Subject: Folding spraying drone for our rental fleet

Hello,

We rent machinery to fruit and rice growers. Many of their plots are too wet or too steep for a tractor, so we want to add a folding battery quadcopter that sprays pesticide. We would take about 500 a year. The people who fly it get an hour's training. They set it down on one side first, carry it by whatever sticks out and drive it home over farm tracks.

It must carry 35 litres, fly for at least 6 minutes on one charge from a full tank, and spray 10 litres a minute or more. The structure must bear 90 kg of lift shared by the four rotors. Our chargers serve 14-cell packs of 51.8 V and 30 Ah, so please stay with those.

Folded, it shares a pickup bed with other gear and has 1,100 x 900 mm of floor and 900 mm of height. Two people lift it, so it should weigh no more than 45 kg with its battery and without liquid. One person must be able to unfold it without tools, and to change the battery in gloves. It must refuse to take off if an arm isn't locked.

The tank has to come out for washing without tools, and no more than 50 ml may stay behind after draining. The whole aircraft is hosed down every day, so its electrics must meet IPX5 of IEC 60529. Whatever the liquid touches must stand common pesticides.

We can pay 9,000 euros for each aircraft with one battery. The maker we have in mind is a small machine assembler. It has no composites shop, and a few people do the final assembly with hand tools.

Kind regards,
Fleet purchasing

The designer's answer:

**1. What the loads are**

I plan for 72 kg at take-off: 35 kg of liquid, an 11 kg pack, about 25 kg of aircraft and 1 kg in hand.
- Hover takes 72 x 9.81 / 4 = 177 N a rotor. The 90 kg case gives 220 N.
- With the rotor 680 mm from its hinge, 220 N bends the hinge with 150 N m.
- A landing on one skid puts 72 x 9.81 / 2 = 353 N on each of its legs, before any impact.

**2. Arms that pass over each other**

The rotors set the size. Blades pivot 55 mm from the shaft and reach 559 mm further, so a propeller spans 1,228 mm. Ideal hover power falls as diameter grows; a 1,000 mm propeller would need 23 % more. Open, the rotors stand about 1,380 mm apart across, which leaves 150 mm between discs.

I compare three ways to fold:
- Downward: hinge to bell edge is 680 + 65 = 745 mm, but the front hinges are only 565 mm high. The motors would hit the ground.
- Alongside, all in one plane: each side must hold two pairs of folded blades next to each other. A pair measures 160 mm over its roots, which brings the width from 785 to about 1,105 mm, over the 900 mm limit.
- Alongside, on two levels: this fits.

The side rails therefore slope, and the rear hinge plane lies 181 mm below the front one. The lower arm's folded blades reach about 120 mm above its tube and the upper fork 36 mm below its own, so they pass.

**3. A frame from stock section**

A carbon shell would be lighter, but the maker can't lay one up and the price doesn't allow buying it in. Two rails of 25.4 x 44.45 mm and two beams of 38.1 x 50.8 mm, all 6061-T6 box with 1.5 mm walls, are sawn and drilled in jigs. In the 90 kg case a front arm bends its rail with 220 N x 0.59 m = 130 N m at the tank plate's first bolt, beyond which the plate helps. Over a section modulus of 2,380 mm³ that is 55 MPa, against a yield of 240. Sleeves stop the bolts from crushing the boxes.

The arm tubes are bought carbon, 50 x 46 mm. Aluminium of that size would add about 0.9 kg over four arms. Stress at the socket's end is 220 x 588 / 3,480 = 37 MPa. The cross bolt's holes weaken it 12 mm further in, so the supplier must give its strength with them.

**4. A hinge that a hirer can't half-close**

Each arm turns on a 10 mm pin of tempered 420 steel. In the 90 kg case the fork's ears load it with 2.5 kN, 11 mm from the middles of the bushes. That gives about 300 MPa against a yield of 600.

A hand lever draws a link over a catch bolt and goes past centre against a rubber pad. The pad keeps about 800 N in the link, 59 mm from the pivot, so the joint stays tight up to 47 N m. A front motor's peak torque of 17 N m, plus 25 N of side thrust at 0.68 m, asks for 34. So the rubber may lose a quarter of its force to set and tolerance; aged pads must show that, or be made thicker.

One sensor sees the lever shut and a second, in series, sees the hook on its bolt. A lever closed on nothing therefore doesn't arm the motors. A safety catch moulded into the fork holds the lever.

The forks are PA6-GF30 mouldings. At 2,000 a year, milling them would spend money that the price doesn't hold. The roots carry threads and bushes in a compact block, so they are milled aluminium.

**5. Direct drive and yaw**

| Axis | Needs | Has |
|---|---|---|
| Rotor, hover at 72 kg | 10 N m at 1,800 rpm | 11 N m rated, 17 peak |
| Atomiser at 6 L/min | 0.07 N m to spin up the liquid | 0.14 N m rated |

Gearing would add wear and sealing, so the motors drive directly. Each shaft runs in two 6002 bearings under a wave spring's preload.

Large slow propellers give little yaw: 10 N m / 177 N gives 0.056 N m for each newton of thrust. I lean every rotor by 5 degrees so that its side thrust helps. I estimate 0.12 to 0.14 N m, to be tested in flight.

The blades are moulded in one shot, in two hands. Pockets and flutes core out their 15 mm roots, which would otherwise sink. They swing on 14 mm pins, and a wave spring sets the friction whatever the screw's torque.

**6. A tank that lifts out and runs dry**

The HDPE tank has a wide head that rests on two saddles and a narrow belly that hangs between the rails. Rotational moulding suits 500 a year, because its tool is cheap and the hollow needs no weld. Four 100 kg load cells under the saddles weigh the liquid. Keys under the shoulders locate the tank, and only its weight holds it down. A rough track or a carrier's grip could lift it out, so a hand latch on each side must tie it to its saddle, above the cells, which must then be rated for pull as well as push.

The floor falls to an outlet, and an elbow leads from there to a manifold with a pump at each end. Each pump feeds a spinning disc under a rear motor. A nozzle boom would be one more thing to fold and break.

**7. Battery, cables and washing**

The pack slides down two tapered guides onto floating blades. One hand frees the leaf catch and the other lifts by a handle with 33 mm beneath it. The live contacts are in the pack, deep in slits that open downward.

- Two 68 mm² copper bars carry 200 A to the power board, which feeds the four controllers.
- Each arm tube holds two power cores and a signal lead, with a loose coil for the slack that opening sets free. Rear arms also hold an 8 mm hose.
- Slim plugs at both ends let an arm come off without soldering.
- Power and hub boards are potted, and their sockets are sealed.

Bought: stators and magnet rings, controllers, bearings, pumps, atomisers, flowmeters, radars, camera, flight controller, load cells, battery and carbon tube.

**8. Making**

- Sawn and drilled: rails, beams, braces. Bent: skids.
- Laser-cut, some folded: side plates, saddles, trays, guides, levers, motor decks.
- Milled or turned: hinge roots, links, hubs, motor parts.
- Injection moulded: forks, blades, guards, leg sockets, tees, cradles, covers, lid.
- Rotationally moulded: tank.

**9. Assembly**

1. Bolt hinge roots, beams and rails together.
2. Add leg sockets, skids, side plates with cells, saddles and cradles, then battery guides and braces.
3. Fit the nose and tail trays with their electronics, then the covers. The nose screws are driven from behind, so this comes before the tank.
4. Lower in the tank with its pumps.
5. Build the arms on the bench and pin them on.
6. Fit the propellers, then slide in the battery.

For service, two pump plugs and two hoses free the tank once the front arms, whose folded blades overhang it, are open.

**10. Check against the brief**

| Target | Verdict |
|---|---|
| 35 L | Not shown: 35 L fills it to the mouth, so a thicker wall or more shrinkage takes it below; it must be larger |
| 6 minutes | To be tested; 1,554 Wh / 10.4 kW gives 9 |
| 10 L/min | 12 by the pumps' rating; to be tested through the hoses |
| 90 kg of lift | Pin and rail hold by calculation; the tube awaits its supplier's figure; the rest to be tested, blades and forks first |
| 51.8 V, 30 Ah | Met |
| 1,100 x 900 x 900 mm | Met, about 970 x 785 x 790 over the blades; to be checked again with the longer skids |
| 45 kg | Budget 36; the pieces add up to nearer 39 before cables, to be weighed |
| Unfolding without tools | Met, but only in the right order until the longer skids are in |
| No take-off unlocked | Met by two sensors an arm |
| Battery change in gloves | Not shown: one hand lifts 11 kg plus the contacts' grip; if trials prove that too much, the catch must stay open by itself |
| Tank out without tools | Met: two plugs and two hoses, front arms open |
| 50 ml left | To be tested; I expect about 5 |
| IPX5 | To be tested; the bare lamp and lock boards must be sealed first |
| Pesticides | HDPE, PP, acetal and FKM chosen, but the atomisers' bodies are aluminium, and the lid's sponge gasket is EPDM, which oily mixes may swell; the lid needs a gasket of soft FKM sponge and the atomisers a stainless steel liquid path, both dearer; whether the lid still closes by hand is to be checked; to be tested with the real liquids |
| 500 a year | Processes chosen for it |
| 9,000 euros | Not costed, to be quoted before release; stock-section frame, moulded forks and rotomoulded tank serve it |
| Landing on one side, carrying, farm tracks | Not shown: impact on the legs is to be worked out; an arm leaves its cradle at 14 N at the motor, half a g sideways, so folded arms need straps |

Trade-offs that I accept, save where I ask for a change:
- A loaded hover at 72 kg uses 10 of the motors' 11 N m. With 39 kg empty it takes 10.3, so heat or extra mass soon eats the margin. Their heat must be measured at the weighed mass; if it is too much, larger motors are needed.
- Front and rear arms must be opened in turn. Opening both rear arms first, or both front arms with the battery out, would tip the aircraft. The skids and their feet must reach further forward and back, until it stands in any order; how far is to be worked out, within the 1,100 mm of floor.
- Yaw stays much weaker than roll.
- With four rotors, one failed motor means a crash. The flight controller must hold the aircraft inside a boundary, and everyone, the pilot too, must stay a fall's reach outside it.
- The motors' feeds have no fuses of their own, only the pack's. Each needs one at the power board, sized to carry the motor's peak and to blow before the core burns.
- There is no stop button on the aircraft, and the pack's switch lies between the discs. The handset must have a stop that cuts the drives.

The model that follows doesn't have the changes that I ask for above. I can't release it until the tank latches, larger tank, arm straps, longer skids, sealed lamp and lock boards, motor fuses, handset stop and flight boundary are in. The new gasket and atomisers must be in before it sprays.

design.py (build123d, millimetres) builds the pieces and their assembly, and ends with product, the parts list, where each made piece names the folder of its shop programs. Its other words: bodies: what moves as one, the first standing still; joins: how the copies of a body hold; joints: a tree, each at 0 in the pose drawn; stops: copies that meet at the end of a range; springs: their two ends; cables: drawn only; order: each copy with the way it comes from, and how far; show: about six seconds of the product at work; bends: pressed aside as the other moves; limbs: a latch, tab or flap that bends as part of its piece; carries: the load of its use; yearly: how many are made in a year; spec: the ratings, loads, sizes and flows of such a product; drives: what moves each axis; tools: tool points with their payload. Part 1 of 5:

FILE: design.py
"""Folding 35 L crop-spraying quadcopter, folded for transport. The nose points to -y, its left side is +x."""
import math
from functools import cache

from build123d import *


# ---------------------------------------------------------------- airframe
PITCH = 7.5  # beams, pivots and covers stand nose-down by this angle
FRONT_PIVOT = (-232, 565)  # y, z
PIVOT_X = 224
RAIL_RUN, RAIL_SLOPE = 498, 20
RAIL_DROP = RAIL_RUN * math.tan(math.radians(RAIL_SLOPE))
RAIL_LENGTH = math.hypot(RAIL_RUN, RAIL_DROP)
RAIL_X, RAIL_W, RAIL_H = 170, 25.4, 44.45
BEAM_END, BEAM_W, BEAM_H, BOX_WALL = 186, 38.1, 50.8, 1.5
BEAM_PORT_X, BEAM_PORT_D = 92, 25  # cable way
TRAY_BOLT_X, RADAR_PITCH = 58, 36
CORNER_SCREW_Z = 12.5
PLUG_W, PLUG_H, PLUG_LENGTH, PLUG_BOLT = 22.225, 40.8, 44, (33, 11)
PLUG_THREAD = 14
SLEEVE_D, SLEEVE_WALL, SLEEVE_HOLE = 7.938, 1.2, 8  # keeps a bolt from crushing a box section
PLATE_T, PLATE_BOLTS = 3.04, (-135, -65, 55)  # side plate; y of its bolts
SHEET_T = 2.28  # trays, guides and levers
SHOULDER_Z, CELL_D, CELL_H, CELL_X, CELL_Y = 592, 22, 13, 160, (-120, 50)  # tank seats
CELL_Z, CELL_THREAD = SHOULDER_Z - PLATE_T - CELL_H, 5.5
SADDLE_X, SADDLE_LENGTH, SADDLE_PLAY = (151, 184), 234, 4  # a saddle on each side's two cells takes the tank's shoulder close beside its wall
CRADLE_AT, CRADLE_DROP, CRADLE_T, CRADLE_FOOT, CRADLE_PITCH = 195, 32, 22, 4, 34
CRADLE_MOUTH, CRADLE_JAW, CRADLE_STRUT = 43, 8, 5  # the jaws let go at about 50 N, 14 N at the motor; carried 15 degrees askew, an arm pulls 7

# ---------------------------------------------------------------- folding joint: u along the open arm, v toward the side it folds to
OPEN_ANGLE, FOLD = 45, 131.5
ARM_OFFSET, ARM_LENGTH = 20, 680
TUBE_D, TUBE_WALL = 50, 2
ROOT_H, ROOT_W, ROOT_BOSS, ROOT_NOSE, ROOT_SIDE, ROOT_TAIL = 47.4, 34.8, 11, 36, -48, -100
ROOT_SHOULDER = BEAM_END - PIVOT_X
ROOT_STOP, ROOT_FLAT = 0.8, 10.4  # the fork's wall meets this face when the arm is folded; the boss is flat beside it
ROOT_SLOT, SLOT_FLOOR, TROUGH_V, LATCH_FLOOR = 15, -31, -35, -40  # cable way; a round trough leads it into the open arm's bore
CATCH, CATCH_LUG = (14.5, -59), 6.5
PIN_D, BUSH_D, BUSH_FLANGE, BUSH_LENGTH = 10, 12, 1, 12
EAR_GAP, EAR_T, FORK_H = 49.9, 4, 69
FLANGE_T, FLANGE_H, FLANGE_V = 4.4, 72, (-53, 18)
SOCKET_D, SOCKET_END, CROSS_BOLT, CROSS_BOSS = 58, 92, 80, 30.5
TUBE_START = ROOT_NOSE + FLANGE_T
LEVER_PIVOT, LINK_PIVOT, LATCH_PIN = (57, -61.5), (77, -59), 5  # shut, the link's pin lies 10 degrees past centre
PAD, PAD_V, PAD_SQUEEZE = (7, 44, 4), -41.5, 1  # width, height, thickness; squeezed so far as the lever passes centre
HOOK_DRAW = 0.2  # what the arm springs back by at the hook, from centre to shut
LEVER_GAP, LEVER_BACK, LEVER_SLOPE, LEVER_LENGTH, LEVER_END, LEVER_TAB = 23.6, (92, -64), 12, 26, 31, 8  # about 45 N on its tab take it past centre
LUG_Z, LEVER_SLEEVE_D, LINK_BOSS = (7.1, 11.6), 7.9, (9, LEVER_GAP - 0.3)  # the lever turns on a steel sleeve; bosses keep the link in the middle
SNAP_U, SNAP_V, SNAP_T, SNAP_W, SNAP_BARB, SNAP_HEAD, SNAP_OPEN = 100, -49.5, 1.4, 8, 1, 9.5, 7  # a safety catch on the fork hooks through the lever; 8 N on its ribbed head, toward the motor, free it
LINK_SPRING = (10.8, 0.8, 4.8)  # coil, wire, height; it swings the hook onto the catch
# A disc in the hook's back turns its pole to the face of the sensor in the root: 13 mT along the sensor's axis with the hook on the catch, 3 at most beside it
HOOK_MAGNET, HOOK_MAGNET_AT, HOOK_SENSOR, HOOK_SENSOR_X = (6, 3), 5.5, (6, 9), -33  # the magnet lies so far from the hook's nose
LEVER_OPEN, LINK_SWING, UNLATCHED = 72, (0, 103), (45, 40)  # unlatched: lever and link
LINK_T, LINK_CRANK = 12.7, (-6.5, -15.5)  # the link passes outside the lever's bolt
MAGNET, MAGNET_AT = (8, 5), 26  # 12 mT at the Hall switch, which needs 6.8 at most
SENSOR_BOARD, SENSOR_V = (83, 14), -38.5  # it slides in through the flange, and out again with the arm folded
BOARD_T = 1.6

# ---------------------------------------------------------------- drive: x outward along the arm, z up from the tube's axis
MOTOR_ROLL = 5  # every rotor leans by this angle; with the arm open, its side thrust adds to its drag torque in yaw
TUBE_END = -30
TUBE_LENGTH = ARM_LENGTH + TUBE_END - TUBE_START
CLAMP_X, CLAMP_W, CLAMP_TOP, CLAMP_SLIT, CLAMP_JAW, CLAMP_WALL = (-104, TUBE_END), 68, 28, 1, 11, 2.5
CLAMP_WINDOW = (-90, -44, 8)  # between its two bridges it is milled down to this height
CLAMP_SCREWS = [(x, y) for x in (-97, -37) for y in (-28.5, 28.5)]  # free in the upper jaw, threaded in the lower one only
DOG_X = {MOTOR_ROLL: -85, 0: -67, -MOTOR_ROLL: -49}  # a set screw in the clamp enters a hole in the tube and fixes the roll; one place for each
DECK_T, DECK_TAIL, DECK_R, DECK_HOLE = 6.35, -148, 44, 40
DECK_TOP = CLAMP_TOP + DECK_T
FEED_SLOT, FEED_WALL = (-122, 32, 18), 1.5  # middle, length, width; a grommet lines deck and tube
PHASE_SLOT, PHASE_D = (-67, 42, 19), 5.2  # the phase leads lie in it, held down by the box and clear of the bell
BASE_SCREWS = [(x, y) for x in (-22, 22) for y in (-22, 22)]
BASE_D, BASE_FOOT, BASE_DISC, BASE_STEP, BASE_TOP = 75, 30, 43, 50, 75
SHAFT_D, BEARING_D, BEARING_W = 15, 32, 9  # bearing 6002
BEARING_SPRING, SPACER_D, SPACER_BORE = (31.5, 27, 1.5), 20, 15.5  # a spacer lies between the inner rings; a wave spring under the sliding upper ring sets 100 N of preload
STATOR_D, STATOR_BORE, STATOR_H, RING_D = 111, 44, 22, 124  # motor size 11122
BELL_D, BELL_Z, BELL_ROOF, RING_SEAT = 130, (38, 88), 4, 74
SHAFT_FLANGE, SHAFT_PILOT, SHAFT_TOP = (40, 7), 12, 92
SHAFT_WASHER = (17, 6.4, 3)  # DIN 6340; it bridges the lower bearing's bore, clamps the inner rings and holds the rotor down against its thrust
BELL_VENTS, BELL_VENT, BELL_BAND = 12, (77.5, 3, 40, 5), (76, 0.6)  # a vent's foot and height, its cutter and how deep that goes; the top band's foot and step
HUB_SCREWS = [(x, y) for x in (-13, 13) for y in (-8, 8)]
HUB_D, HUB_FOOT, HUB_BAR, HUB_EAR, HUB_POST, HUB_ROUND = 50, 42, (95, 102), 19, (36, 26), 3
BLADE_PITCH, BLADE_ROOT_D, BLADE_ROOT_H, BLADE_ROOT_ROUND, BLADE_WASHER = 55, 50, 15, 5, (38, 1)
PLATE_H, PLATE_EAR, PLATE_WAIST, PLATE_ROUND, PLATE_SEAT = 7, 21, 19, 5, 3  # the hub's top plate; the screws' heads are sunk down to its seat
PLATE_BORES, PLATE_SLOT = (10, 15), (29, 26, 14)  # for the heads; a slot to each side: middle, length, width
BLADE_PIN_D, BLADE_SPIGOT, BLADE_PIN_HEAD = 14, (11, 2.7), (17, 1.5)  # a steel pin, pressed into the hub; its screw clamps the plate on its shoulder
BLADE_SPRING, BLADE_PLAY = (30, 22, 1.8), 0.4  # a nested wave spring in the hub presses with 210 N: 1.1 N m of friction against 0.5 of the blade's weight
HUB_TOP = HUB_BAR[1] + BLADE_PLAY + BLADE_ROOT_H + 2 * BLADE_WASHER[1]
BLADE_Z = HUB_TOP - BLADE_WASHER[1] - BLADE_ROOT_H / 2
# span, leading edge y and z, trailing edge y and z, camber, thickness
BLADE_ROWS = [(8, 17, 0, -17, 0, 0, 12.5), (48, 21, 0.5, -23, -5, 1, 10.5), (84, 30.5, 5, -41, -18, 3, 7.4), (120, 37.5, 9, -54.5, -26, 4.5, 5.6), (156, 39, 10.5, -57, -25.5, 4.5, 5.2),
              (192, 38, 10, -55.5, -21.5, 4.2, 5)]
TIP_ROWS = [(366, 31.5, 7.2, -44.5, -6.5, 3, 4.2), (540, 25, 4, -33, 0, 1.6, 2.8)]
WINGLET_ROWS = [(549, 12, -9, -22, -11, 0.6, 3.8), (559, 6, -23, -14, -24, 0.4, 3.8)]
AEROFOIL = [(0, 0, 0), (0, 0, 0.95), (0.2, 1.15, 1.4), (0.5, 1.45, 0.85), (0.8, 0.75, 0.4), (1, 0, 0)]  # poles of the section: shares of chord, camber and thickness
BLADE_LAND, BLADE_GATE = 0.8, (-BLADE_ROOT_D / 2, 0, 0)
KEEL_ROWS = [(14, 15.5, 0.5, -14, 0.5, 7.9), (60, 17, 0.5, -10.5, -3, 3.2)]  # a keel blends the root's underside into the neck: span, y and z of its upper corners, depth
KEEL_LEAN, KEEL_ROUND = 1, 0.4  # how far its flanks draw in; its edges' radius as a share of its depth
FLUTE_ANGLE, FLUTE_FAN, FLUTE_PITCH, FLUTE_W, NECK_SKIN = 6, 1, 8.2, 4.5, 3.5  # three flutes core out root and neck from below; the ribs between them run unbroken from the pivot into the blade
FLUTES, CORE_DRAFT = [(-1, 7.2, 20.5, 98), (0, 11.3, 21.5, 107), (1, 7.2, 20.5, 103)], 0.6  # each one's lane, and where it starts, rises out of the root and ends; the draft of flutes and pockets
ROOT_CORE, ROOT_RIB = (11.8, 22, 12.5), (14.2, 10)  # a pocket to each side of the pivot: inner and outer radius, and depth; the outer ribs' flanks: how far from the middle, and where they turn in to the pivot
BLADE_SPLAY = [(1, -0.5), (3.5, 3), (2, -1.5), (2, -1.5)]  # inner and outer blade of each arm, outward from it
ESC_X, ESC_W, ESC_H, ESC_WALL, ESC_SEAT_X = (-148, -69), 64, 33, 2.5, -105.5
ESC_CORNERS, ESC_ROUND, ESC_GROOVES, ESC_GROOVE = (14, 10), 8, (9, 18), (2, 0.8)  # inboard and outboard corners; the roof's edge; heights of two grooves along each side, their width and depth
ESC_FINS, FIN_T, FIN_PITCH, FIN_H, FIN_X = 7, 1.8, 7.4, 4.5, (-128, -79)
ESC_PANEL, ESC_THREAD = (44, 17, 13, 1.5), (8, 11)  # a sunk panel in the inboard end: width, height, middle and depth
ESC_SCREWS = [(x, y) for x in (-136, -110) for y in (-27, 27)]
GUARD_WALL, GUARD_R, GUARD_RIM, GUARD_FLOOR, GUARD_CHEEK, GUARD_ROUND = 2.2, 64, 36.5, -32, 62, 3.5
GUARD_SIDE, GUARD_END, GUARD_KNEE, GUARD_BILGE = 46, -118, 8, -17
COLLAR_R, COLLAR_END, COLLAR_TOP = 30, -132, 14
BUMPER, GUARD_BAND, GUARD_PANEL = (2.2, 11, 16), (0.6, 28, 43), (1.2, 14.5, 7)  # bumper: proud, top, half width; band: sunk, foot, half width; panel: proud, half width, corner
CHEEK_PANEL = [(-114, 61), (-92, 61), (-86, 51), (-74, 50), (-70, 22), (-47, 20), (-47, 0), (10, 0), (2, -14), (-86, -14), (-99, 14), (-114, 18)]
CHEEK_LINES = [((-116, z), (-66, z)) for z in (38, 46)] + [((x, 13), (x + 11, -11)) for x in (-90, -70)]
CHEEK_PROUD, CHEEK_SEAT, LINE_W = 1.2, 7.5, 1.6  # the screws lie in wells of the panel
GUARD_SCREWS, GUARD_SCREW_Z, GUARD_THREAD = (-108, -82), CLAMP_TOP + DECK_T / 2, (7, 9.5)  # they go into the edges of four ears of the deck
DECK_EAR = (GUARD_SIDE - GUARD_WALL - 0.2, 9)  # reach and width
WELL_D, WELL_DEPTH = 54, 8
ATOMISER_D, ATOMISER_H, ATOMISER_INLET, HOSE_D = 38, 42, 16, 8
ATOMISER_PITCH, ATOMISER_HOLE, ATOMISER_FLANGE, DISC_D, DISC_DROP = 45, 39, (52, 4), 48, 10  # only the disc's lip stands out of the well, and throws the spray clear under guard and tube

# ---------------------------------------------------------------- landing gear
SKID_D, SKID_WALL, BRACE_D = 25.4, 1.5, 22.225
LEG_X, LEG_AHEAD, LEG_LEAN, SKID_ROLL = 157, 6, 15.3, 10.6
FOOT_D, FOOT_LENGTH, FOOT_Y = 41, 34, (-248, 243)  # front and rear arms are opened in turn, which keeps the weight 70 inside the feet
SKID_Z, ARCH_Z, KNEE_Z = FOOT_D / 2, 129, 320
SKID_CORNERS = [(-195, SKID_Z), (-101, ARCH_Z), (77, ARCH_Z), (180, SKID_Z), (389, SKID_Z)]
HEEL_R, ARCH_R = 90, 70
BRACE_Z = (287, 265)
TEE_ANGLE, TEE_LENGTH, TEE_REACH, TEE_WALL, TEE_SCREWS = 9.8, 60, 52, 3, ((40, 0), (19.5, -19.5))
BRACE_END, BRACE_PLAY = 16, 0.25
LEG_SOCKET_D, LEG_SOCKET_DEPTH, LEG_FLANGE, LEG_SEAT, LEG_BOLT, LEG_SCREW_X = 33, 56, 4.4, 17, 38, 23

# ---------------------------------------------------------------- tank: z from its shoulder
TANK_WALL, TANK_W, TANK_FRONT, TANK_BACK = 3, 146, -158, 136  # 35 L to the mouth
HEAD_W, HEAD_FRONT, HEAD_BACK, HEAD_TOP, HEAD_ROUND, HEAD_EDGE = 203, -224, 141, 112, 70, 8
HEAD_NOTCH, HEAD_HOLLOW = (187, -130, 17), (148, 58, 68)  # under the shoulder, clear of the arm's cradle: wall, front end and height; in its back: middle, front end and floor
TANK_CREST = (62, 5)  # up the head's front slope: half width, height
TANK_FLUTE = (73, 42, 9)  # down the belly's front: half widths of its mouth and floor, depth
KEY_X, KEY_Y, KEY_DROP, KEY_PLAY = 165, (-94, 24), 24, 2  # a key under each shoulder drops into a notch of the side plate
PUMP_AXIS, PUMP_STANDOFF, SUMP_SLOPE = (-11, 242), 28, 35
DRAIN_SLOPE, DRAIN_REACH, DRAIN_DROP = 15, 57, 18  # the funnel ends in a small flat; an elbow leads from under it to the manifold, which lies lower than the tank's floor
MANIFOLD_LENGTH, MANIFOLD_D, MANIFOLD_FLAT, MANIFOLD_PAD = 64, 56, 24, (20.2, 15)
# Pumps and tank outlet push into the manifold on O-rings. Its four screws hold it to the tank, and pass through grooves in the pumps' spigots, which they keep and clock
PORT_D, PORT_MOUTH, PUMP_SPIGOT, OUTLET_SPIGOT, O_RING = 20, 22, (9, 19), (1, 10), (17, 2)  # a spigot's wide part and its whole length
MANIFOLD_SCREWS = [(x, y) for x in (-26, 26) for y in (-12.5, 12.5)]
OUTLET_D, STRAINER_D, PORT_PITCH, PORT_SEAT, OUTLET_THREAD = 24, 20, 1.5, 3, 8  # threads; the gasket as squeezed
TANK_NUT = (8, 15, 12.5)  # blind hexagon inserts are moulded into the wall, which stays shut over them: across flats, length, thread
PUMP_LENGTH, PUMP_OUTLET, PUMP_SOCKET, COCK_SLANT = 121, 20, 66, 30
NECK, NECK_TILT, NECK_D, MOUTH_D = (-95, -52, 141), 14.5, 174, 146
CAP_D, CAP_H, CAP_T, BREATHER_D = 181, 26, 3, 6
CAP_GRIPS, CAP_KNOB = (4, 15), (42, 20, 11)  # ribs: count and turn; the cored knob at each one's inner end: place, diameter and height
GASKET_T, GASKET_BORE, STRAINER_RIM = 6, 154, 1.5  # the gasket seals on the neck itself, outside the strainer's rim
RIM_H, WAIST_D, LUGS, LUG_W = 12, 167, 4, 18  # four hooks of the cap ride down under four lugs on the neck
HOOK_RAMP, HOOK_DETENT, HOOK_STOP, CAP_TURN = 31, 0.4, (3, 4), 38  # a ramp of 5 degrees, a bump before the seat and a post behind it

# ---------------------------------------------------------------- covers and equipment
COVER_WALL, SHUT_OFF = 2.4, 3.5  # where a mould's halves meet, its steel leans by this angle
LAMP_X, LAMP_FLOOR, LAMP_Z, LENS_PITCH, LAMP_SCREW, LAMP_WINDOW = 136, -94, 1, 36, 6, (56, 18)
LAMP_MOUTH = [(75, -181, 69), (107, -148, 84), (167, -120, 52), (168.5, -118, -48), (135, -111, -68), (92, -166, -4)]  # the rim of a lamp's recess, from its inner top corner over the brow
LAMP_THROAT = [(87, -168, 57), (108, -144, 74), (161, -115, 46), (163, -114, -43), (137, -108, -61), (96, -161, 0)]  # where its bevel ends
LAMP_FOOT, BROW = [(119, 45), (140, 44), (153, 0), (148, -38), (123, -36), (117, 0)], 2.5  # a point of each wall on the floor; how far the brow stands proud
ANTENNA, ANTENNA_D, ANTENNA_WALL, ANTENNA_BORE, ANTENNA_BLEND = (153, -238, 684), (27, 42), 2, 70, 3
NOSE_TAB_Y, NOSE_SCREWS = -158, [(s * x, z) for s in (-1, 1) for x, z in ((55, 43), (66, 61))]  # with the tank out, a long driver passes under and beside the hub board's cup
NOSE_RIB, NOSE_RIB_X, NOSE_BUFFER = (2, -10), 116, (10, 3, 0.5)  # two ribs of the cover stand on rubber buffers on the beam: thickness and end; size and squeeze
RADIO_ANTENNA, RADIO_X = (12, 56, 1.5), 26
TAIL_SCREWS = [(-80, 72), (80, 72)]
TRAY_TOP, TRAY_HALF, TRAY_FLANGE = BEAM_H / 2 + SHEET_T, 72, 18
CONTROLLER_Y, CONTROLLER_SCREWS = -76, [(x, y) for x in (-38, 38) for y in (-20, 20)]
# Power board and hub board lie on the pegs of a cup each and are potted; only their sealed sockets stand out
MAIN_BOARD, MAIN_BOARD_HOLES = (112, 72), [(x, y) for x in (-51, 51) for y in (-31, 31)]
CUP_WALL, CUP_PLAY, CUP_H, CUP_SEAT, POTTING = 2, 1, 14, 5, 5
CUP_EARS, HUB_BOARD_LIFT = [(x, y) for x in (-64, 64) for y in (-24, 24)], 25
POWER_BOARD_Y, POWER_BOARD_LIFT, POWER_BOARD_T = 50, 6, 2.4
# Sealed, keyed plugs. On the potted boards they are elbows or lie flat, so that their leads turn under the covers
ROUND_PLUGS, ROUND_THREAD = {8: (10, 9, 19, 22), 12: (15, 14, 27.5, 32)}, 6  # M8 and M12 of IEC 61076-2: body, the socket's height, and height and reach of the elbow's outlet
POWER_SOCKETS = {"battery data": (8, 0, -10, -90), "pump": (12, 30, -8, 0), "trunk": (12, 0, 9, 0), "rear lock": (8, 38, 27, 0), "tail radar": (8, 12, 22, 45)}  # thread, x, y and turn
HUB_SOCKETS = {"trunk": (12, 0, 28, 90), "flight controller": (8, 14, 28, 90), "front lock": (8, 39, 28, 90), "load cells": (8, 49.5, 17, 0), "lamp": (8, 49.5, -14, 0), "nose unit": (8, 38, -27, 0)}
POWER_PLUG, SIGNAL_PLUG, PUMP_PLUG = (9, 18, 7, 8), (8.5, 18, 6, 5), (15, 40, 12, ROUND_THREAD)  # body and spigot; the first two pass every cable way of an arm
CORE_SOCKET, CORE_SOCKET_AT, CORE_PITCH, CORE_TURN = (12, 10, 12), (48, -20), 11.5, -20  # one socket for each core of a motor's feed: length, width and height of its axis
ESC_POWER_X, ESC_SIGNAL = (-131, -121), (-113, 4.5)  # a controller's sockets look down through the feed slot
CONTROLLER, CONTROLLER_PORTS = (68, 60, 14), (10.5, 9)  # pitch and height of its sockets
TERMINAL_X, TERMINAL_Y, TERMINAL_W, TERMINAL_H, TERMINAL_PINS = (14, 30), -26, 13, 12, (1.5, 2.54, 5)  # press-fit pins: hole, pitch, count each way
BUS_W, BUS_BEND, BUS_END, BUS_THREAD = 30, 9.7, 7, 7  # a copper bar of 68 mm2 for each pole, from the socket's ledge to two terminals
BOOT_WALL, BOOT_ROOM, BOOT_GRIP = 1.5, (-5, 7.5), 0.15  # a rubber boot grips each bar, and covers it and its screws
SENSOR_LEAD, LAMP_LEAD = -34, -12.5  # the small boards have soldered leads, whose plugs go into the potted boards
RADAR = (52, 62, 20)
BATTERY, BATTERY_Y, BATTERY_Z = (300, 96, 262), 193, 293
BATTERY_RAIL, HANDLE, HANDLE_WELL = (128, 14, 31), (22, 12), (150, 76, 14)  # a rail's place, width and height; the handle joins the rails over a well, with 33 mm for a gloved hand
GROOVE_DEPTH, GUIDE_PLAY, GUIDE_LEAD = 7, 0.3, (5, 25)  # the guides' tops taper and the grooves' mouths flare by so much, over so far
GUIDE_W, GUIDE_BOLT = 50, 11
GUIDE_FLANGE = RAIL_X - RAIL_W / 2 - 2 * SHEET_T - BATTERY[0] / 2 + GROOVE_DEPTH - GUIDE_PLAY
# A leaf on the right guide snaps over a hooked nub in the pack's groove; one hand frees it with 10 N on its tab while the other lifts
LEAF_T, LEAF_W, LEAF_LEAN, LEAF_OPEN, NUB = 0.76, 36, 7, 4.2, (20, 238, 251)  # the nub's width, foot and root
# The live side is the pack's: its contacts lie deep in slits that open downward, under a skirt. The dead blades stand on the socket, in a foam seal
SOCKET_Y, SOCKET, SOCKET_PITCH, LEDGE, LEDGE_SCREW = 263, (80, 26, 40), 64, (13, 9), 6.5
CONTACT, CONTACTS, CONTACT_PITCH, SKIRT, SEAL_T, SEAL_GAP = (2, 12, 16), 5, 12, (4, 6, 0.5), 3, 2  # the skirt's wall, depth and play

UP, DOWN = (Align.CENTER, Align.CENTER, Align.MIN), (Align.CENTER, Align.CENTER, Align.MAX)
FROM_EDGE = (Align.CENTER, Align.MIN)
SIDES = (1, -1)
OVER = Rot(180, 0, 0)


def tan(angle):
    return math.tan(math.radians(angle))


def spot(place, *point):
    return (place * Pos(*point)).position


def way(place, *direction):
    return spot(place, *direction) - place.position


def facing(point, direction):
    return Plane(point, z_dir=direction).location


# ---------------------------------------------------------------- places
front = Pos(0, *FRONT_PIVOT) * Rot(PITCH, 0, 0)
rear = front * Pos(0, RAIL_RUN, -RAIL_DROP)
beams = [front * Pos(0, -BEAM_W / 2, 0), rear * Pos(0, BEAM_W / 2, 0)]
rail_line = front * Rot(-RAIL_SLOPE, 0, 0)
rails = [rail_line * Pos(s * RAIL_X, 0, 0) for s in SIDES]
plugs = [r * end for r in rails for end in (Pos(), Pos(0, RAIL_LENGTH, 0) * OVER)]

ARMS = ["front left", "front right", "rear left", "rear right"]
ARM_SIDE, ARM_UPRIGHT = (1, -1, 1, -1), (1, -1, -1, 1)
ARM_SPIN = (-1, 1, 1, -1)  # neighbouring rotors turn against each other, so their blades are of opposite hands
# A front motor is rolled on its tube. A rear one stands square, and its whole hinge leans, so that the lean still points outward with the arm open.
# Yaw is then 0.12 m a newton of thrust at the front and 0.14 at the rear; at 72 kg the rotors give 290 N m of pure roll and 60 of yaw.
ARM_ROLL, ROOT_TILT = (MOTOR_ROLL, -MOTOR_ROLL, 0, 0), (0, 0, -MOTOR_ROLL, MOTOR_ROLL)


def root_bend(tilt):
    """From a root's tail, which lies in the beam, to its head."""
    return Pos(ROOT_SHOULDER, 0, 0) * Rot(0, tilt, 0) * Pos(-ROOT_SHOULDER, 0, 0)


tails = [front * Pos(PIVOT_X, 0, 0), front * Pos(-PIVOT_X, 0, 0) * Rot(0, 180, 0), rear * Pos(PIVOT_X, 0, 0) * OVER, rear * Pos(-PIVOT_X, 0, 0) * Rot(0, 0, 180)]
corners = [t * root_bend(tilt) for t, tilt in zip(tails, ROOT_TILT)]
upright = [Pos() if u > 0 else OVER for u in ARM_UPRIGHT]
opened = [c * Rot(0, 0, -OPEN_ANGLE) for c in corners]
forks = [o * Rot(0, 0, FOLD) for o in opened]
tubes = [f * Pos(ARM_LENGTH, -ARM_OFFSET, 0) * u for f, u in zip(forks, upright)]
drives = [t * Rot(-roll, 0, 0) for t, roll in zip(tubes, ARM_ROLL)]
levers = [f * Pos(*LEVER_PIVOT) for f in forks]
links = [f * Pos(*LINK_PIVOT) for f in forks]
lever_back = Plane((LEVER_BACK[0] - LEVER_PIVOT[0], LEVER_BACK[1] - LEVER_PIVOT[1], 0), (1, tan(LEVER_SLOPE), 0), (-tan(LEVER_SLOPE), 1, 0))
magnet_seat = lever_back.location * Pos(MAGNET_AT, 0, SHEET_T)


def blade_place(i, outer):
    """The blades lie back along their arm, the inner one clear of the body."""
    outward = -ARM_UPRIGHT[i]
    return drives[i] * Pos(0, outward * BLADE_PITCH * (1 if outer else -1), BLADE_Z) * Rot(0, 0, 180 - outward * BLADE_SPLAY[i][outer])


blades = [[blade_place(i, outer) for outer in (0, 1)] for i in range(4)]
tube_x = PIVOT_X + ARM_OFFSET / math.cos(math.radians(90 + OPEN_ANGLE - FOLD)) + CRADLE_AT * tan(90 + OPEN_ANGLE - FOLD)
plate_x = RAIL_X + RAIL_W / 2
CRADLE_REACH, REAR_TUBE_DROP = tube_x - plate_x - PLATE_T, (tube_x - BEAM_END) * tan(MOTOR_ROLL)
cradles = [(front * Pos(s * tube_x, CRADLE_AT, 0) if i < 2 else rear * Pos(s * tube_x, -CRADLE_AT, -REAR_TUBE_DROP) * OVER) * Rot(90, 0, 0) * Rot(0, 90 - 90 * s, 0) for i, s in enumerate(ARM_SIDE)]
cradle_screws = [c * Pos(CRADLE_FOOT - CRADLE_REACH, -CRADLE_DROP, s * CRADLE_PITCH / 2) * Rot(0, 90, 0) for c in cradles for s in SIDES]


def rail_z(y):
    return FRONT_PIVOT[1] - (y - FRONT_PIVOT[0]) * tan(RAIL_SLOPE - PITCH)


GUIDE_BOLT_Z = rail_z(BATTERY_Y)
plate_bolts = [(y, rail_z(y)) for y in PLATE_BOLTS]
guide_bolts = [(BATTERY_Y + s * GUIDE_BOLT, GUIDE_BOLT_Z) for s in SIDES]
rail_holes = [(y, s * PLUG_BOLT[1]) for y in (PLUG_BOLT[0], RAIL_LENGTH - PLUG_BOLT[0]) for s in SIDES]
rail_holes += [tuple(spot(rail_line.inverse(), 0, y, z))[1:] for y, z in plate_bolts + guide_bolts]
sleeve_seats = [(side, *hole) for side, hole in zip([1] * len(plate_bolts) + [-1] * len(guide_bolts), rail_holes[4:])]  # 1: in the outer wall
rail_sleeves = [r * Pos(s * side * RAIL_W / 2, y, z) * Rot(0, s * side * 90, 0) for r, s in zip(rails, SIDES) for side, y, z in sleeve_seats]
beam_sleeves = [b * Pos(s * x, 0, BEAM_H / 2) for b in beams for x in (TRAY_BOLT_X, RADAR_PITCH / 2) for s in SIDES]

# Each skid lies in one plane, which holds both leg tops and leans outward.
leg_tops = [spot(b, LEG_X, -LEG_AHEAD, -BEAM_H / 2) for b in beams]
skid_along = (leg_tops[1] - leg_tops[0]).normalized()
skid_normal = Vector(1, 0, 0).rotate(Axis((0, 0, 0), skid_along), -SKID_ROLL)
skid_plane = Plane(leg_tops[0], skid_along, skid_normal)


def on_skid(y, z):
    top = leg_tops[0]
    return Vector(top.X - (skid_normal.Y * (y - top.Y) + skid_normal.Z * (z - top.Z)) / skid_normal.X, y, z)


def down_leg(top, z):
    return on_skid(top.Y - (top.Z - z) * tan(LEG_LEAN), z)


def across(point, side):
    return Vector(side * point.X, point.Y, point.Z)


leg_up = (leg_tops[0] - down_leg(leg_tops[0], 0)).normalized()
skid_points = [leg_tops[0] - leg_up * LEG_SEAT, down_leg(leg_tops[0], SKID_Z), *(on_skid(*c) for c in SKID_CORNERS), down_leg(leg_tops[1], KNEE_Z), leg_tops[1] - leg_up * LEG_SEAT]
SKID_RADII = [HEEL_R, ARCH_R, ARCH_R, ARCH_R, ARCH_R, HEEL_R, ARCH_R]
skid_flat = [skid_plane.to_local_coords(p) for p in skid_points]
skids = [Plane(across(leg_tops[0], s), skid_along, across(skid_normal, s) * s).location for s in SIDES]
leg_sockets = {s: [Plane(across(t, s), across(skid_normal, s) * s, across(leg_up, s)).location for t in leg_tops] for s in SIDES}
leg_seat = Plane(leg_sockets[1][0].inverse() * beams[0] * Pos(LEG_X, 0, -BEAM_H / 2))
feet = [facing(across(on_skid(y, SKID_Z), s), across(on_skid(1, SKID_Z) - on_skid(0, SKID_Z), s)) for s in SIDES for y in FOOT_Y]
tee_legs = [(skid_points[0] - skid_points[1]).normalized(), (skid_points[-2] - skid_points[-3]).normalized()]
tee_points = [foot + up * ((z - foot.Z) / up.Z) for foot, up, z in zip((skid_points[1], skid_points[-3]), tee_legs, BRACE_Z)]
tee_normals = [Vector(1, 0, 0).cross(up) for up in tee_legs]
tees = [Plane(across(p, s), across(up, s).cross(n * -s), n * -s).location * Rot(0, 0, TEE_ANGLE) for p, up, n in zip(tee_points, tee_legs, tee_normals) for s in SIDES]
brace_bolts = [spot(t, *TEE_SCREWS[0]) for t in tees[::2]]
braces = [Plane((0, p.Y, p.Z), (1, 0, 0), n).location for p, n in zip(brace_bolts, tee_normals)]
BRACE_LENGTHS = [round(2 * (p.X + BRACE_END), 1) for p in brace_bolts]

tank = Pos(0, 0, SHOULDER_Z)
neck = Pos(*NECK) * Rot(0, -NECK_TILT, 0)
manifold = Pos(0, *PUMP_AXIS) * Rot(SUMP_SLOPE, 0, 0)
sump = Plane(tank.inverse() * manifold * Pos(0, 0, PUMP_STANDOFF))
drain = manifold * Rot(DRAIN_SLOPE - SUMP_SLOPE, 0, 0) * Pos(0, -DRAIN_REACH, DRAIN_DROP)
INLET_TURN = 90 + DRAIN_SLOPE - SUMP_SLOPE
inlet = manifold * Rot(INLET_TURN, 0, 0)
funnel_floor = Plane(tank.inverse() * drain)
pumps = [manifold * Pos(s * MANIFOLD_LENGTH / 2, 0, 0) * Rot(0, s * 90, 0) for s in SIDES]
PUMP_PORT = Pos(0, -26, PUMP_OUTLET) * Rot(90, 0, 0)
flowmeters = [p * Pos(0, 30, PUMP_OUTLET) * Rot(-90, 0, 0) for p in pumps]
lamps = [front * Pos(s * LAMP_X, LAMP_FLOOR, LAMP_Z) * Rot(90, 0, 0) for s in SIDES]
battery = Pos(0, BATTERY_Y, BATTERY_Z)
guides = [Pos(s * (RAIL_X - RAIL_W / 2), BATTERY_Y, BATTERY_Z) * Rot(90, -s * 90, 0) for s in SIDES]
battery_catch = guides[1] * Pos(0, GUIDE_BOLT_Z - BATTERY_Z, SHEET_T)
controller = front * Pos(0, CONTROLLER_Y, TRAY_TOP)
hub_cup = controller * Pos(0, 0, HUB_BOARD_LIFT - SHEET_T)
power_cup = rear * Pos(0, POWER_BOARD_Y, BEAM_H / 2 + POWER_BOARD_LIFT)
cups = [hub_cup, power_cup]
hub_board, power_board = (cup * Pos(0, 0, CUP_SEAT) for cup in cups)
hub_top, power_top = hub_board * Pos(0, 0, BOARD_T), power_board * Pos(0, 0, POWER_BOARD_T)


def handed_place(side, x, y, turn):
    return Pos(side * x, y) * Rot(0, 0, turn if side > 0 else 180 - turn)


def round_sockets(table):
    """(thread, place on the board) by name and side; one on the middle line has no twin."""
    return {(name, s): (d, handed_place(s, x, y, turn)) for name, (d, x, y, turn) in table.items() for s in SIDES if x or s > 0}


hub_sockets, power_sockets = round_sockets(HUB_SOCKETS), round_sockets(POWER_SOCKETS)
core_sockets = {(2 * (k < 2) + n, k % 2): handed_place(s, CORE_SOCKET_AT[0], CORE_SOCKET_AT[1] + k * CORE_PITCH, CORE_TURN) for n, s in enumerate(SIDES) for k in range(4)}  # by arm and core
terminals = [Pos(s * x, TERMINAL_Y) for s in SIDES for x in TERMINAL_X]
bus_bars = [power_top * Pos(s * sum(TERMINAL_X) / 2, TERMINAL_Y, TERMINAL_H) for s in SIDES]


# ---------------------------------------------------------------- ways of building
def facet(a, b, c, inside):
    """The plane through three corners, looking away from a point inside the body."""
    a, b, c = Vector(a), Vector(b), Vector(c)
    normal = (b - a).cross(c - a)
    return Plane(a, z_dir=normal if normal.dot(a - Vector(inside)) > 0 else -normal)


def both_sides(facets):
    return facets + [Plane(across(f.origin, -1), z_dir=across(f.z_dir, -1)) for f in facets if abs(f.z_dir.X) > 1e-6]


def faceted(facets, inset=0.0, radius=0.0):
    """The body behind all facets, with edges of that radius; inset gives the room inside a wall."""
    body = Solid.make_box(1200, 1200, 1200, Plane((-600, -600, -600)))
    for f in facets:
        body = body.split(f.offset(-(radius or inset)), Keep.BOTTOM)
    return body.offset_3d([], radius - inset, kind=Kind.ARC) if radius else body


def bend(edge, width, angle, thick, radius=None):
    """A bend, of one thickness' radius unless another is given, that leaves the edge along its y; returns it and the flange's plane."""
    radius = radius or thick
    hinge = Axis(edge.from_local_coords((0, 0, thick + radius if angle > 0 else -radius)), edge.x_dir * math.copysign(1, angle))
    cut = Face(Wire.make_polygon([edge.from_local_coords((x * width / 2, 0, z)) for x, z in ((-1, 0), (1, 0), (1, thick), (-1, thick))]))
    turned = [Vector(v).rotate(Axis((0, 0, 0), hinge.direction), abs(angle)) for v in (edge.origin - hinge.position, edge.x_dir, edge.z_dir)]
    return Solid.revolve(cut, abs(angle), hinge), Plane(hinge.position + turned[0], turned[1], turned[2])


def outline(points, radius=0.0):
    """A polygon; a corner's third number is its own radius."""
    if sum(a[0] * b[1] - a[1] * b[0] for a, b in zip(points, points[1:] + points[:1])) < 0:
        points = points[::-1]
    with BuildSketch() as shape:
        Polygon(*[p[:2] for p in points], align=None)
        for p in points:
            if r := p[2] if len(p) > 2 else radius:
                fillet(shape.vertices().sort_by_distance((*p[:2], 0))[0], r)
    return shape.face()


def about_x(half, radius=0.0):
    """An outline that is symmetric about the x axis."""
    return outline(half + [(x, -y, *r) for x, y, *r in reversed(half)], radius)


def slot(length, width):
    with BuildSketch() as shape:
        SlotOverall(length, width)
    return shape.face()


def drafted(face, height, draft=1.0):
    """A prism that narrows away from its face; a negative height goes the other way."""
    return Solid.extrude_taper(face if height > 0 else -face, face.normal_at() * height, draft)


def turned(profile):
    """A solid of revolution about z from (radius, z) corners."""
    with BuildPart() as part:
        with BuildSketch(Plane.XZ):
            Polygon(*profile, align=None)
        revolve(axis=Axis.Z)
    return part.part


def bore(place, d, depth, point=False):
    """A hole that goes down from the place; point adds the drill's cone."""
    return place * turned([(0, 0), (d / 2, 0), (d / 2, -depth), (0, -depth - 0.3 * d * point)])


def tapped(place, d, core, thread, drilled):
    return place * turned([(0, 0), (d / 2, 0), (d / 2, -thread), (core / 2, -thread), (core / 2, -drilled), (0, -drilled - 0.3 * core)])


def mirrored(part, about=Plane.YZ):
    with BuildPart() as other:
        add(part.mirror(about))
    return other.part


def in_root(u, v):
    return tuple(Vector(u, v).rotate(Axis.Z, -OPEN_ANGLE))[:2]


# ---------------------------------------------------------------- frame
def box_section(w, h):
    with BuildSketch() as section:
        RectangleRounded(w, h, BOX_WALL)
        Rectangle(w - 2 * BOX_WALL, h - 2 * BOX_WALL, mode=Mode.SUBTRACT)
    return section.sketch


BEAM_HOLES = [(s * x, top, bottom) for s in SIDES for x, top, bottom in ((BEAM_PORT_X, BEAM_PORT_D, BEAM_PORT_D), (TRAY_BOLT_X, SLEEVE_HOLE, 5.5), (RADAR_PITCH / 2, SLEEVE_HOLE, 5.5))]
BEAM_SOCKET_HOLES = [s * (LEG_X + k * LEG_SCREW_X) for s in SIDES for k in SIDES]
BEAM_CORNER_HOLES = [(s * RAIL_X, k * CORNER_SCREW_Z) for s in SIDES for k in SIDES]


def make_beam():
    with BuildPart() as beam:
        extrude(Plane.YZ * box_section(BEAM_W, BEAM_H), BEAM_END, both=True)
        for x, top, bottom in BEAM_HOLES:
            with Locations((x, 0)):
                Cylinder(top / 2, BEAM_H, align=UP, mode=Mode.SUBTRACT)
                Cylinder(bottom / 2, BEAM_H, align=DOWN, mode=Mode.SUBTRACT)
        with Locations(*[(x, 0) for x in BEAM_SOCKET_HOLES]):
            Cylinder(5.5 / 2, BEAM_H, align=DOWN, mode=Mode.SUBTRACT)
        with Locations(Plane.XZ), Locations(*BEAM_CORNER_HOLES):
            Hole(6.6 / 2)
    return beam.part


def mitre(y):
    return Plane((0, y, 0), z_dir=(0, 1, tan(RAIL_SLOPE)))


@cache
def make_left_rail():
    with BuildPart() as rail:
        extrude(Plane.XZ.offset(20) * box_section(RAIL_W, RAIL_H), RAIL_LENGTH + 40, dir=(0, 1, 0))
        split(bisect_by=mitre(0))
        split(bisect_by=mitre(RAIL_LENGTH), keep=Keep.BOTTOM)
        with Locations(Plane.YZ), Locations(*rail_holes):
            Hole(5.5 / 2)
        add([bore(Pos(side * RAIL_W / 2, y, z) * Rot(0, side * 90, 0), SLEEVE_HOLE, RAIL_W / 2) for side, y, z in sleeve_seats], mode=Mode.SUBTRACT)
    return rail.part


def make_right_rail():
    return mirrored(make_left_rail())


def sleeve(length):
    with BuildPart() as tube:
        Cylinder(SLEEVE_D / 2, length, align=DOWN)
        Hole(SLEEVE_D / 2 - SLEEVE_WALL)
    return tube.part


def make_rail_sleeve():
    return sleeve(RAIL_W - BOX_WALL)


def make_beam_sleeve():
    return sleeve(BEAM_H - BOX_WALL)


plug_threads = [Rot(RAIL_SLOPE, 0, 0) * Pos(0, 0, s * CORNER_SCREW_Z) * Rot(90, 0, 0) for s in SIDES]


def make_rail_plug():
    with BuildPart() as plug:
        with Locations((0, PLUG_LENGTH, 0)):
            Box(PLUG_W, 2 * PLUG_LENGTH, PLUG_H, align=(Align.CENTER, Align.MAX, Align.CENTER))
        split(bisect_by=mitre(0))
        add([tapped(p, 6, 5, PLUG_THREAD, PLUG_THREAD + 3) for p in plug_threads], mode=Mode.SUBTRACT)
        with Locations(Plane.YZ), Locations(*[(PLUG_BOLT[0], s * PLUG_BOLT[1]) for s in SIDES]):
            Hole(5.5 / 2)
    return plug.part


@cache
def make_left_side_plate():
    """Carries two load cells and both cradles, and locates the tank; z from the tank's shoulder."""
    top, span = CELL_Z - 2 * PLATE_T, (CELL_Y[0] - 30, CELL_Y[1] + 24)
    with BuildPart() as plate:
        with BuildSketch(Plane.YZ.shift_origin((0, 0, -SHOULDER_Z))):
            add(outline([(span[0], top, 0), (span[0], rail_z(span[0]) - 20), (20, rail_z(20) - 20), (55, 438), (128, 444), (128, rail_z(128) + 20), (span[1], top - 16), (span[1], top, 0)], 8))
            add(outline([(8, 554), (8, 538), (92, 520), (64, 554)], 6), mode=Mode.SUBTRACT)
            with Locations(*plate_bolts):
                Circle(5.5 / 2, mode=Mode.SUBTRACT)
            with Locations(*[(p.position.Y, p.position.Z) for p in cradle_screws if p.position.X > 0]):
                Circle(4.5 / 2, mode=Mode.SUBTRACT)
        extrude(amount=PLATE_T)
        corner, seat = bend(Plane((0, sum(span) / 2, top - SHOULDER_Z), (0, 1, 0), (1, 0, 0)), span[1] - span[0], -90, PLATE_T)
        add(corner)
        reach = plate_x - PLATE_T - CELL_X
        with BuildSketch(seat):
            Rectangle(span[1] - span[0], reach + CELL_D / 2, align=FROM_EDGE)
            with Locations(*[(y - sum(span) / 2, reach) for y in CELL_Y]):
                Circle(5.5 / 2, mode=Mode.SUBTRACT)
            with Locations(((sum(KEY_Y) - sum(span)) / 2, plate_x - PLATE_T - KEY_X - KEY_PLAY)):
                RectangleRounded(KEY_Y[1] - KEY_Y[0] + 2 * KEY_PLAY, CELL_D, 3, align=FROM_EDGE, mode=Mode.SUBTRACT)
        extrude(amount=PLATE_T)
    return plate.part


def make_right_side_plate():
    return mirrored(make_left_side_plate())


SADDLE_SCREWS = [(0, y - sum(CELL_Y) / 2) for y in CELL_Y]


def make_tank_saddle():
    """Its origin lies on its top, between the cells; the tank's key passes clear through its notch."""
    inner, outer, notch = (x - CELL_X for x in (*SADDLE_X, KEY_X + SADDLE_PLAY))
    key = (KEY_Y[1] - KEY_Y[0]) / 2 + SADDLE_PLAY
    half = [(notch, key), (inner, key), (inner, SADDLE_LENGTH / 2), (outer, SADDLE_LENGTH / 2, 16)]
    with BuildPart() as saddle:
        extrude(outline(half + [(x, -y, *r) for x, y, *r in reversed(half)], 4), -PLATE_T)
        with Locations(*SADDLE_SCREWS):
            CounterSinkHole(4.5 / 2, 9 / 2, counter_sink_angle=90)
    return saddle.part


CRADLE_SEAT = TUBE_D / 2 + 0.8


def cradle_outline():
    """A ring on two struts, and the window between them."""
    foot, ring_r = CRADLE_FOOT - CRADLE_REACH, CRADLE_SEAT + CRADLE_JAW
    struts = outline([(foot - 6, -CRADLE_DROP - 9), (-10, -ring_r + 5), (-ring_r + 6, 5), (foot + 2, -CRADLE_DROP + 9), (foot - 6, -CRADLE_DROP + 9)])
    with BuildSketch() as shape:
        Circle(ring_r)
        add(struts)
        fillet([v for v in shape.vertices() if v.X > foot + 10 and abs(v.Y) > 0.01], 3)
        with Locations((ring_r - 8, 0)):
            Rectangle(10, 2 * ring_r, align=(Align.MIN, Align.CENTER), mode=Mode.SUBTRACT)
    with BuildSketch() as window:
        add(struts)
        offset(amount=-CRADLE_STRUT, kind=Kind.INTERSECTION)
        split(bisect_by=Plane.YZ.offset(foot + 1.2))
        Circle(ring_r - 1, mode=Mode.SUBTRACT)
        fillet(window.vertices(), 1.5)
    return shape.face(), window.face()


def make_cradle():
    """Round the tube's axis; the mouth is narrower than the tube, and flares to lead it in."""
    foot, low, high, lip, seat = CRADLE_FOOT - CRADLE_REACH, -CRADLE_DROP - 9.5, -CRADLE_DROP + 9.5, CRADLE_MOUTH / 2, CRADLE_SEAT
    body, window = cradle_outline()
    with BuildPart() as cradle:
        for s in SIDES:
            add(drafted(body, s * CRADLE_T / 2))
            add(drafted(outline([(foot - 7, low), (foot + 0.15, low), (foot + 0.15, high), (foot - 7, high)]), s * (CRADLE_PITCH / 2 + 6), 0.6))
        add(turned([(0, -CRADLE_T), (seat + 0.4, -CRADLE_T), (seat, 0), (seat + 0.4, CRADLE_T), (0, CRADLE_T)]), mode=Mode.SUBTRACT)
        mouth = about_x([(0, lip), (17, lip), (35, lip + 11)])
        add([drafted(room, s * CRADLE_T, -1) for room in (mouth, window) for s in SIDES], mode=Mode.SUBTRACT)
        split(bisect_by=Plane.YZ.offset(-CRADLE_REACH))
        add([bore(Pos(-CRADLE_REACH, -CRADLE_DROP, s * CRADLE_PITCH / 2) * Rot(0, -90, 0), 4.5, CRADLE_FOOT + 1) for s in SIDES], mode=Mode.SUBTRACT)
    return cradle.part

def make_battery_guide():
    """A channel that the battery's groove slides on, with a foot under the battery."""
    flat, top = GUIDE_W - 4 * SHEET_T, GUIDE_BOLT_Z - BATTERY_Z + 16
    with BuildPart() as guide:
        with BuildSketch():
            with Locations((0, SHEET_T)):
                Rectangle(flat, top - SHEET_T, align=FROM_EDGE)
            with Locations((0, 84)):
                SlotOverall(120, 7, rotation=90, mode=Mode.SUBTRACT)
            with Locations(*[(s * GUIDE_BOLT, GUIDE_BOLT_Z - BATTERY_Z) for s in SIDES]):
                Circle(5.5 / 2, mode=Mode.SUBTRACT)
        extrude(amount=SHEET_T)
        for s in SIDES:
            corner, flange = bend(Plane((s * flat / 2, (top + 12) / 2, 0), (0, -s, 0), (0, 0, 1)), top - 12, 90, SHEET_T)
            end = s * (top - 12) / 2
            add(corner)
            extrude(flange * outline([(end, 0), (end, GUIDE_FLANGE), (s * GUIDE_LEAD[1] - end, GUIDE_FLANGE), (-end, GUIDE_FLANGE - GUIDE_LEAD[0]), (-end, 0)]), SHEET_T)
        corner, foot = bend(Plane((0, SHEET_T, 0), (-1, 0, 0), (0, 0, 1)), flat, 90, SHEET_T)
        add(corner)
        with BuildSketch(foot):
            Rectangle(flat, 30, align=FROM_EDGE)
        extrude(amount=SHEET_T)
    return guide.part


LEAF_ROOT, LEAF_RADIUS = 10, 4 * LEAF_T
LEAF_WINDOW = (NUB[2] + 1.4 - GUIDE_BOLT_Z + BATTERY_Z - LEAF_ROOT) / math.cos(math.radians(LEAF_LEAN)) - 0.4


def make_battery_catch():
    """Its origin lies between the guide's two bolts."""
    root, arm = bend(Plane((0, LEAF_ROOT, 0), (1, 0, 0), (0, 0, 1)), LEAF_W, LEAF_LEAN, LEAF_T, LEAF_RADIUS)
    knee, tab = bend(arm.shift_origin(arm.from_local_coords((0, LEAF_WINDOW + 6))), LEAF_W, -42, LEAF_T, LEAF_RADIUS)
    with BuildPart() as leaf:
        with BuildSketch():
            add(outline([(-LEAF_W / 2, LEAF_ROOT), (-LEAF_W / 2, -8, 3), (LEAF_W / 2, -8, 3), (LEAF_W / 2, LEAF_ROOT)]))
            with Locations(*[(s * GUIDE_BOLT, 0) for s in SIDES]):
                Circle(5.1 / 2, mode=Mode.SUBTRACT)
        extrude(amount=LEAF_T)
        add([root, knee])
        with BuildSketch(arm):
            Rectangle(LEAF_W, LEAF_WINDOW + 6, align=FROM_EDGE)
            with Locations((0, LEAF_WINDOW)):
                RectangleRounded(NUB[0] + 3, 13, 1, align=(Align.CENTER, Align.MAX), mode=Mode.SUBTRACT)
        extrude(amount=LEAF_T)
        extrude(tab * outline([(-LEAF_W / 2, 0), (LEAF_W / 2, 0), (LEAF_W / 2, 14, 5), (-LEAF_W / 2, 14, 5)]), LEAF_T)
    return leaf.part


TONGUE_Y, TONGUE_W, TONGUE_LENGTH, RADAR_UPTILT, RADAR_DOWN = -103, 50, 108, 8, 76
tongue_bend, tongue = bend(Plane((0, TONGUE_Y, BEAM_H / 2), (-1, 0, 0), (0, 0, 1)), TONGUE_W, PITCH + RADAR_UPTILT - 90, SHEET_T)
GIMBAL_SCREWS = [(s * 12, -86) for s in SIDES]  # a driver reaches them through the tray
GIMBAL_PLUGS, GIMBAL_PLUG, GIMBAL_OUTLET = [(x, -52) for x in (20, 38)], (14, 36, 10, 7), (12, 29)  # body, length, neck and height over the strut; the lead's spout and its drop


def make_nose_tray():
    """Its two flanges and the strut keep its first mode above 90 Hz, beyond the 77 Hz of the blades."""
    arm, edge, tab = (TONGUE_W / 2 + 3, TRAY_HALF), NOSE_TAB_Y + 2 * SHEET_T, 22
    with BuildPart() as tray:
        with BuildSketch(Plane.XY.offset(BEAM_H / 2)):
            half = [(arm[1], -4), (arm[1], edge), (arm[1] - tab, edge), (arm[1] - tab, edge + 12), (arm[0], TONGUE_Y - 10), (arm[0], TONGUE_Y + 3), (TONGUE_W / 2, TONGUE_Y + 3), (TONGUE_W / 2, TONGUE_Y)]
            add(outline(half + [(-x, *rest) for x, *rest in reversed(half)]))
            with Locations(*[(s * x, -BEAM_W / 2) for s in SIDES for x in (TRAY_BOLT_X, RADAR_PITCH / 2)]):
                Circle(5.5 / 2, mode=Mode.SUBTRACT)
            with Locations((0, CONTROLLER_Y)):
                with Locations(*CONTROLLER_SCREWS, *CUP_EARS):
                    Circle(4.2 / 2, mode=Mode.SUBTRACT)
            with Locations(*GIMBAL_SCREWS):
                Circle(9 / 2, mode=Mode.SUBTRACT)
        extrude(amount=SHEET_T)
        for s in SIDES:
            corner, flange = bend(Plane((s * (arm[1] - tab / 2), edge, BEAM_H / 2), (-1, 0, 0), (0, 0, 1)), tab, 90, SHEET_T)
            add(corner)
            with BuildSketch(flange):
                Rectangle(tab, 35, align=FROM_EDGE)
                with Locations(*[flange.to_local_coords(Vector(x, NOSE_TAB_Y, z)) for x, z in NOSE_SCREWS if x * s > 0]):
                    Circle(4 / 2, mode=Mode.SUBTRACT)
            extrude(amount=SHEET_T)
            corner, flange = bend(Plane((s * arm[1], edge / 2, BEAM_H / 2), (0, -s, 0), (0, 0, 1)), -edge - 8, 90, SHEET_T)
            add(corner)
            with BuildSketch(flange):
                Rectangle(-edge - 8, TRAY_FLANGE, align=FROM_EDGE)
            extrude(amount=SHEET_T)
        add(tongue_bend)
        with BuildSketch(tongue):
            Rectangle(TONGUE_W, TONGUE_LENGTH, align=FROM_EDGE)
            with Locations(*[(s * RADAR_PITCH / 2, RADAR_DOWN) for s in SIDES]):
                Circle(5.5 / 2, mode=Mode.SUBTRACT)
            with Locations((0, RADAR_DOWN)):
                Circle(7, mode=Mode.SUBTRACT)
        extrude(amount=SHEET_T)
    return tray.part


STRUT_Z, STRUT_BEND = -BEAM_H / 2 - SHEET_T, 90 - PITCH - RADAR_UPTILT
STRUT_Y = TONGUE_Y - (BEAM_H / 2 - STRUT_Z) / tan(STRUT_BEND) + SHEET_T * tan(STRUT_BEND / 2) + SHEET_T / tan(STRUT_BEND)


def make_nose_strut():
    """Lies under the beam and against the back of the tongue, under the radar's screws; it carries the gimbal, and its two plugs on an ear."""
    corner, flange = bend(Plane((0, STRUT_Y, STRUT_Z), (-1, 0, 0), (0, 0, 1)), TONGUE_W, -STRUT_BEND, SHEET_T)
    down = flange.to_local_coords(tongue.from_local_coords((0, RADAR_DOWN))).Y
    with BuildPart() as strut:
        with BuildSketch(Plane.XY.offset(STRUT_Z)):
            with Locations((0, STRUT_Y)):
                Rectangle(TONGUE_W, -STRUT_Y - 4, align=FROM_EDGE)
            with Locations(GIMBAL_PLUGS[0]):
                SlotCenterToCenter(2 * (GIMBAL_PLUGS[1][0] - GIMBAL_PLUGS[0][0]), 20)
            for d, holes in ((5.5, [(s * RADAR_PITCH / 2, -BEAM_W / 2) for s in SIDES]), (3.4, GIMBAL_SCREWS), (GIMBAL_PLUG[2] + 0.2, GIMBAL_PLUGS)):
                with Locations(*holes):
                    Circle(d / 2, mode=Mode.SUBTRACT)
        extrude(amount=SHEET_T)
        add(corner)
        with BuildSketch(flange):
            Rectangle(TONGUE_W, down + 14, align=FROM_EDGE)
            with Locations(*[(s * RADAR_PITCH / 2, down) for s in SIDES]):
                Circle(5.5 / 2, mode=Mode.SUBTRACT)
            with Locations((0, down)):
                Circle(7, mode=Mode.SUBTRACT)
        extrude(amount=SHEET_T)
    return strut.part


TAIL_TRAY, LIP_W, REAR_RADAR_DOWN = (90, 86), 84, 32
lip_bend, lip = bend(Plane((0, 2, BEAM_H / 2), (-1, 0, 0), (0, 0, 1)), LIP_W, PITCH, SHEET_T)
apron_bend, apron = bend(Plane((0, TAIL_TRAY[1], BEAM_H / 2), (1, 0, 0), (0, 0, 1)), TONGUE_W, -90, SHEET_T)
SOCKET_ON_LIP = spot(rear * lip.location, 0, 0, 0).Y - SOCKET_Y


def make_tail_tray():
    with BuildPart() as tray:
        with BuildSketch(Plane.XY.offset(BEAM_H / 2)):
            half = [(LIP_W / 2, 2), (LIP_W / 2, 6), (TRAY_HALF, 6, 4), (TRAY_HALF, BEAM_W, 6), (TAIL_TRAY[0], 60, 6), (TAIL_TRAY[0], TAIL_TRAY[1] - 4, 4), (TONGUE_W / 2, TAIL_TRAY[1] - 4), (TONGUE_W / 2, TAIL_TRAY[1])]
            add(outline(half + [(-x, *rest) for x, *rest in reversed(half)]))
            for d, holes in ((5.5, [(s * TRAY_BOLT_X, BEAM_W / 2) for s in SIDES]), (5.5, [(s * RADAR_PITCH / 2, BEAM_W / 2) for s in SIDES]), (5.4, TAIL_SCREWS), (4.2, [(x, y + POWER_BOARD_Y) for x, y in CUP_EARS])):
                with Locations(*holes):
                    Circle(d / 2, mode=Mode.SUBTRACT)
        extrude(amount=SHEET_T)
        add([lip_bend, apron_bend])
        for flange, width, length, pitch, at in ((lip, LIP_W, SOCKET_ON_LIP + 14, SOCKET_PITCH, SOCKET_ON_LIP), (apron, TONGUE_W, REAR_RADAR_DOWN + 14, RADAR_PITCH, REAR_RADAR_DOWN)):
            with BuildSketch(flange):
                Rectangle(width, length, align=FROM_EDGE)
                with Locations(*[(s * pitch / 2, at) for s in SIDES]):
                    Circle(5.5 / 2, mode=Mode.SUBTRACT)
                with Locations((0, at)):
                    Circle(7, mode=Mode.SUBTRACT)
            extrude(amount=SHEET_T)
    return tray.part


# ---------------------------------------------------------------- folding joint
ROOT_SCREWS = [(LEG_X + s * LEG_SCREW_X - PIVOT_X, -BEAM_W / 2) for s in SIDES]
PAD_SEAT = ROOT_NOSE + PAD_SQUEEZE - PAD[2]
hook_sensor_seat = Pos(HOOK_SENSOR_X, SLOT_FLOOR, 0) * Rot(-90, 0, 0)
ROOT_POCKET_DEPTH, TROUGH_DEPTH, LATCH_GAP_END = 13, 28, in_root(*CATCH)[0] + CATCH_LUG + ROOT_SLOT / 2


def root_outline():
    """x outward along the beam, y toward the side that the arm folds to, the pivot at the origin."""
    back, face, lug = (ROOT_W - BEAM_W) / 2, -(ROOT_W + BEAM_W) / 2, in_root(*CATCH)
    flank = lug[0] + CATCH_LUG
    with BuildSketch() as shape:
        add(outline([(ROOT_TAIL, back, 2), (ROOT_TAIL, face, 2), (ROOT_SHOULDER, face), (ROOT_SHOULDER, lug[1] - CATCH_LUG, 6), (flank, lug[1] - CATCH_LUG, 6), (flank, ROOT_SIDE * math.sqrt(2) - flank, 3.5),
                     (*in_root(PAD_SEAT, ROOT_SIDE), 2), (*in_root(PAD_SEAT, PAD_V + 6), 3.5), (*in_root(ROOT_NOSE, PAD_V + 11), 2), (*in_root(ROOT_NOSE, -2), 3),
                     in_root(0, ROOT_BOSS - 0.1), (0, ROOT_STOP), (ROOT_SHOULDER, ROOT_STOP), (ROOT_SHOULDER, back)]))
        Circle(ROOT_BOSS)
        with Locations((-ROOT_FLAT, ROOT_STOP)):
            Rectangle(ROOT_BOSS, ROOT_BOSS, align=(Align.MAX, Align.MIN), mode=Mode.SUBTRACT)
    return shape.face()


def root_pocket():
    return outline([in_root(u, v) for u, v in ((28, -43), (31, -8), (12, -12), (-12, -22), (-8, -36), (12, -43))], 5.5)


def tail_pocket():
    """Between the tail's inner thread and the corner screws."""
    with BuildSketch() as pocket:
        with Locations(((ROOT_SCREWS[1][0] + RAIL_X - PIVOT_X) / 2 - 0.5, -BEAM_W / 2)):
            RectangleRounded(24, ROOT_W - 5, 5.5)
    return pocket.face()
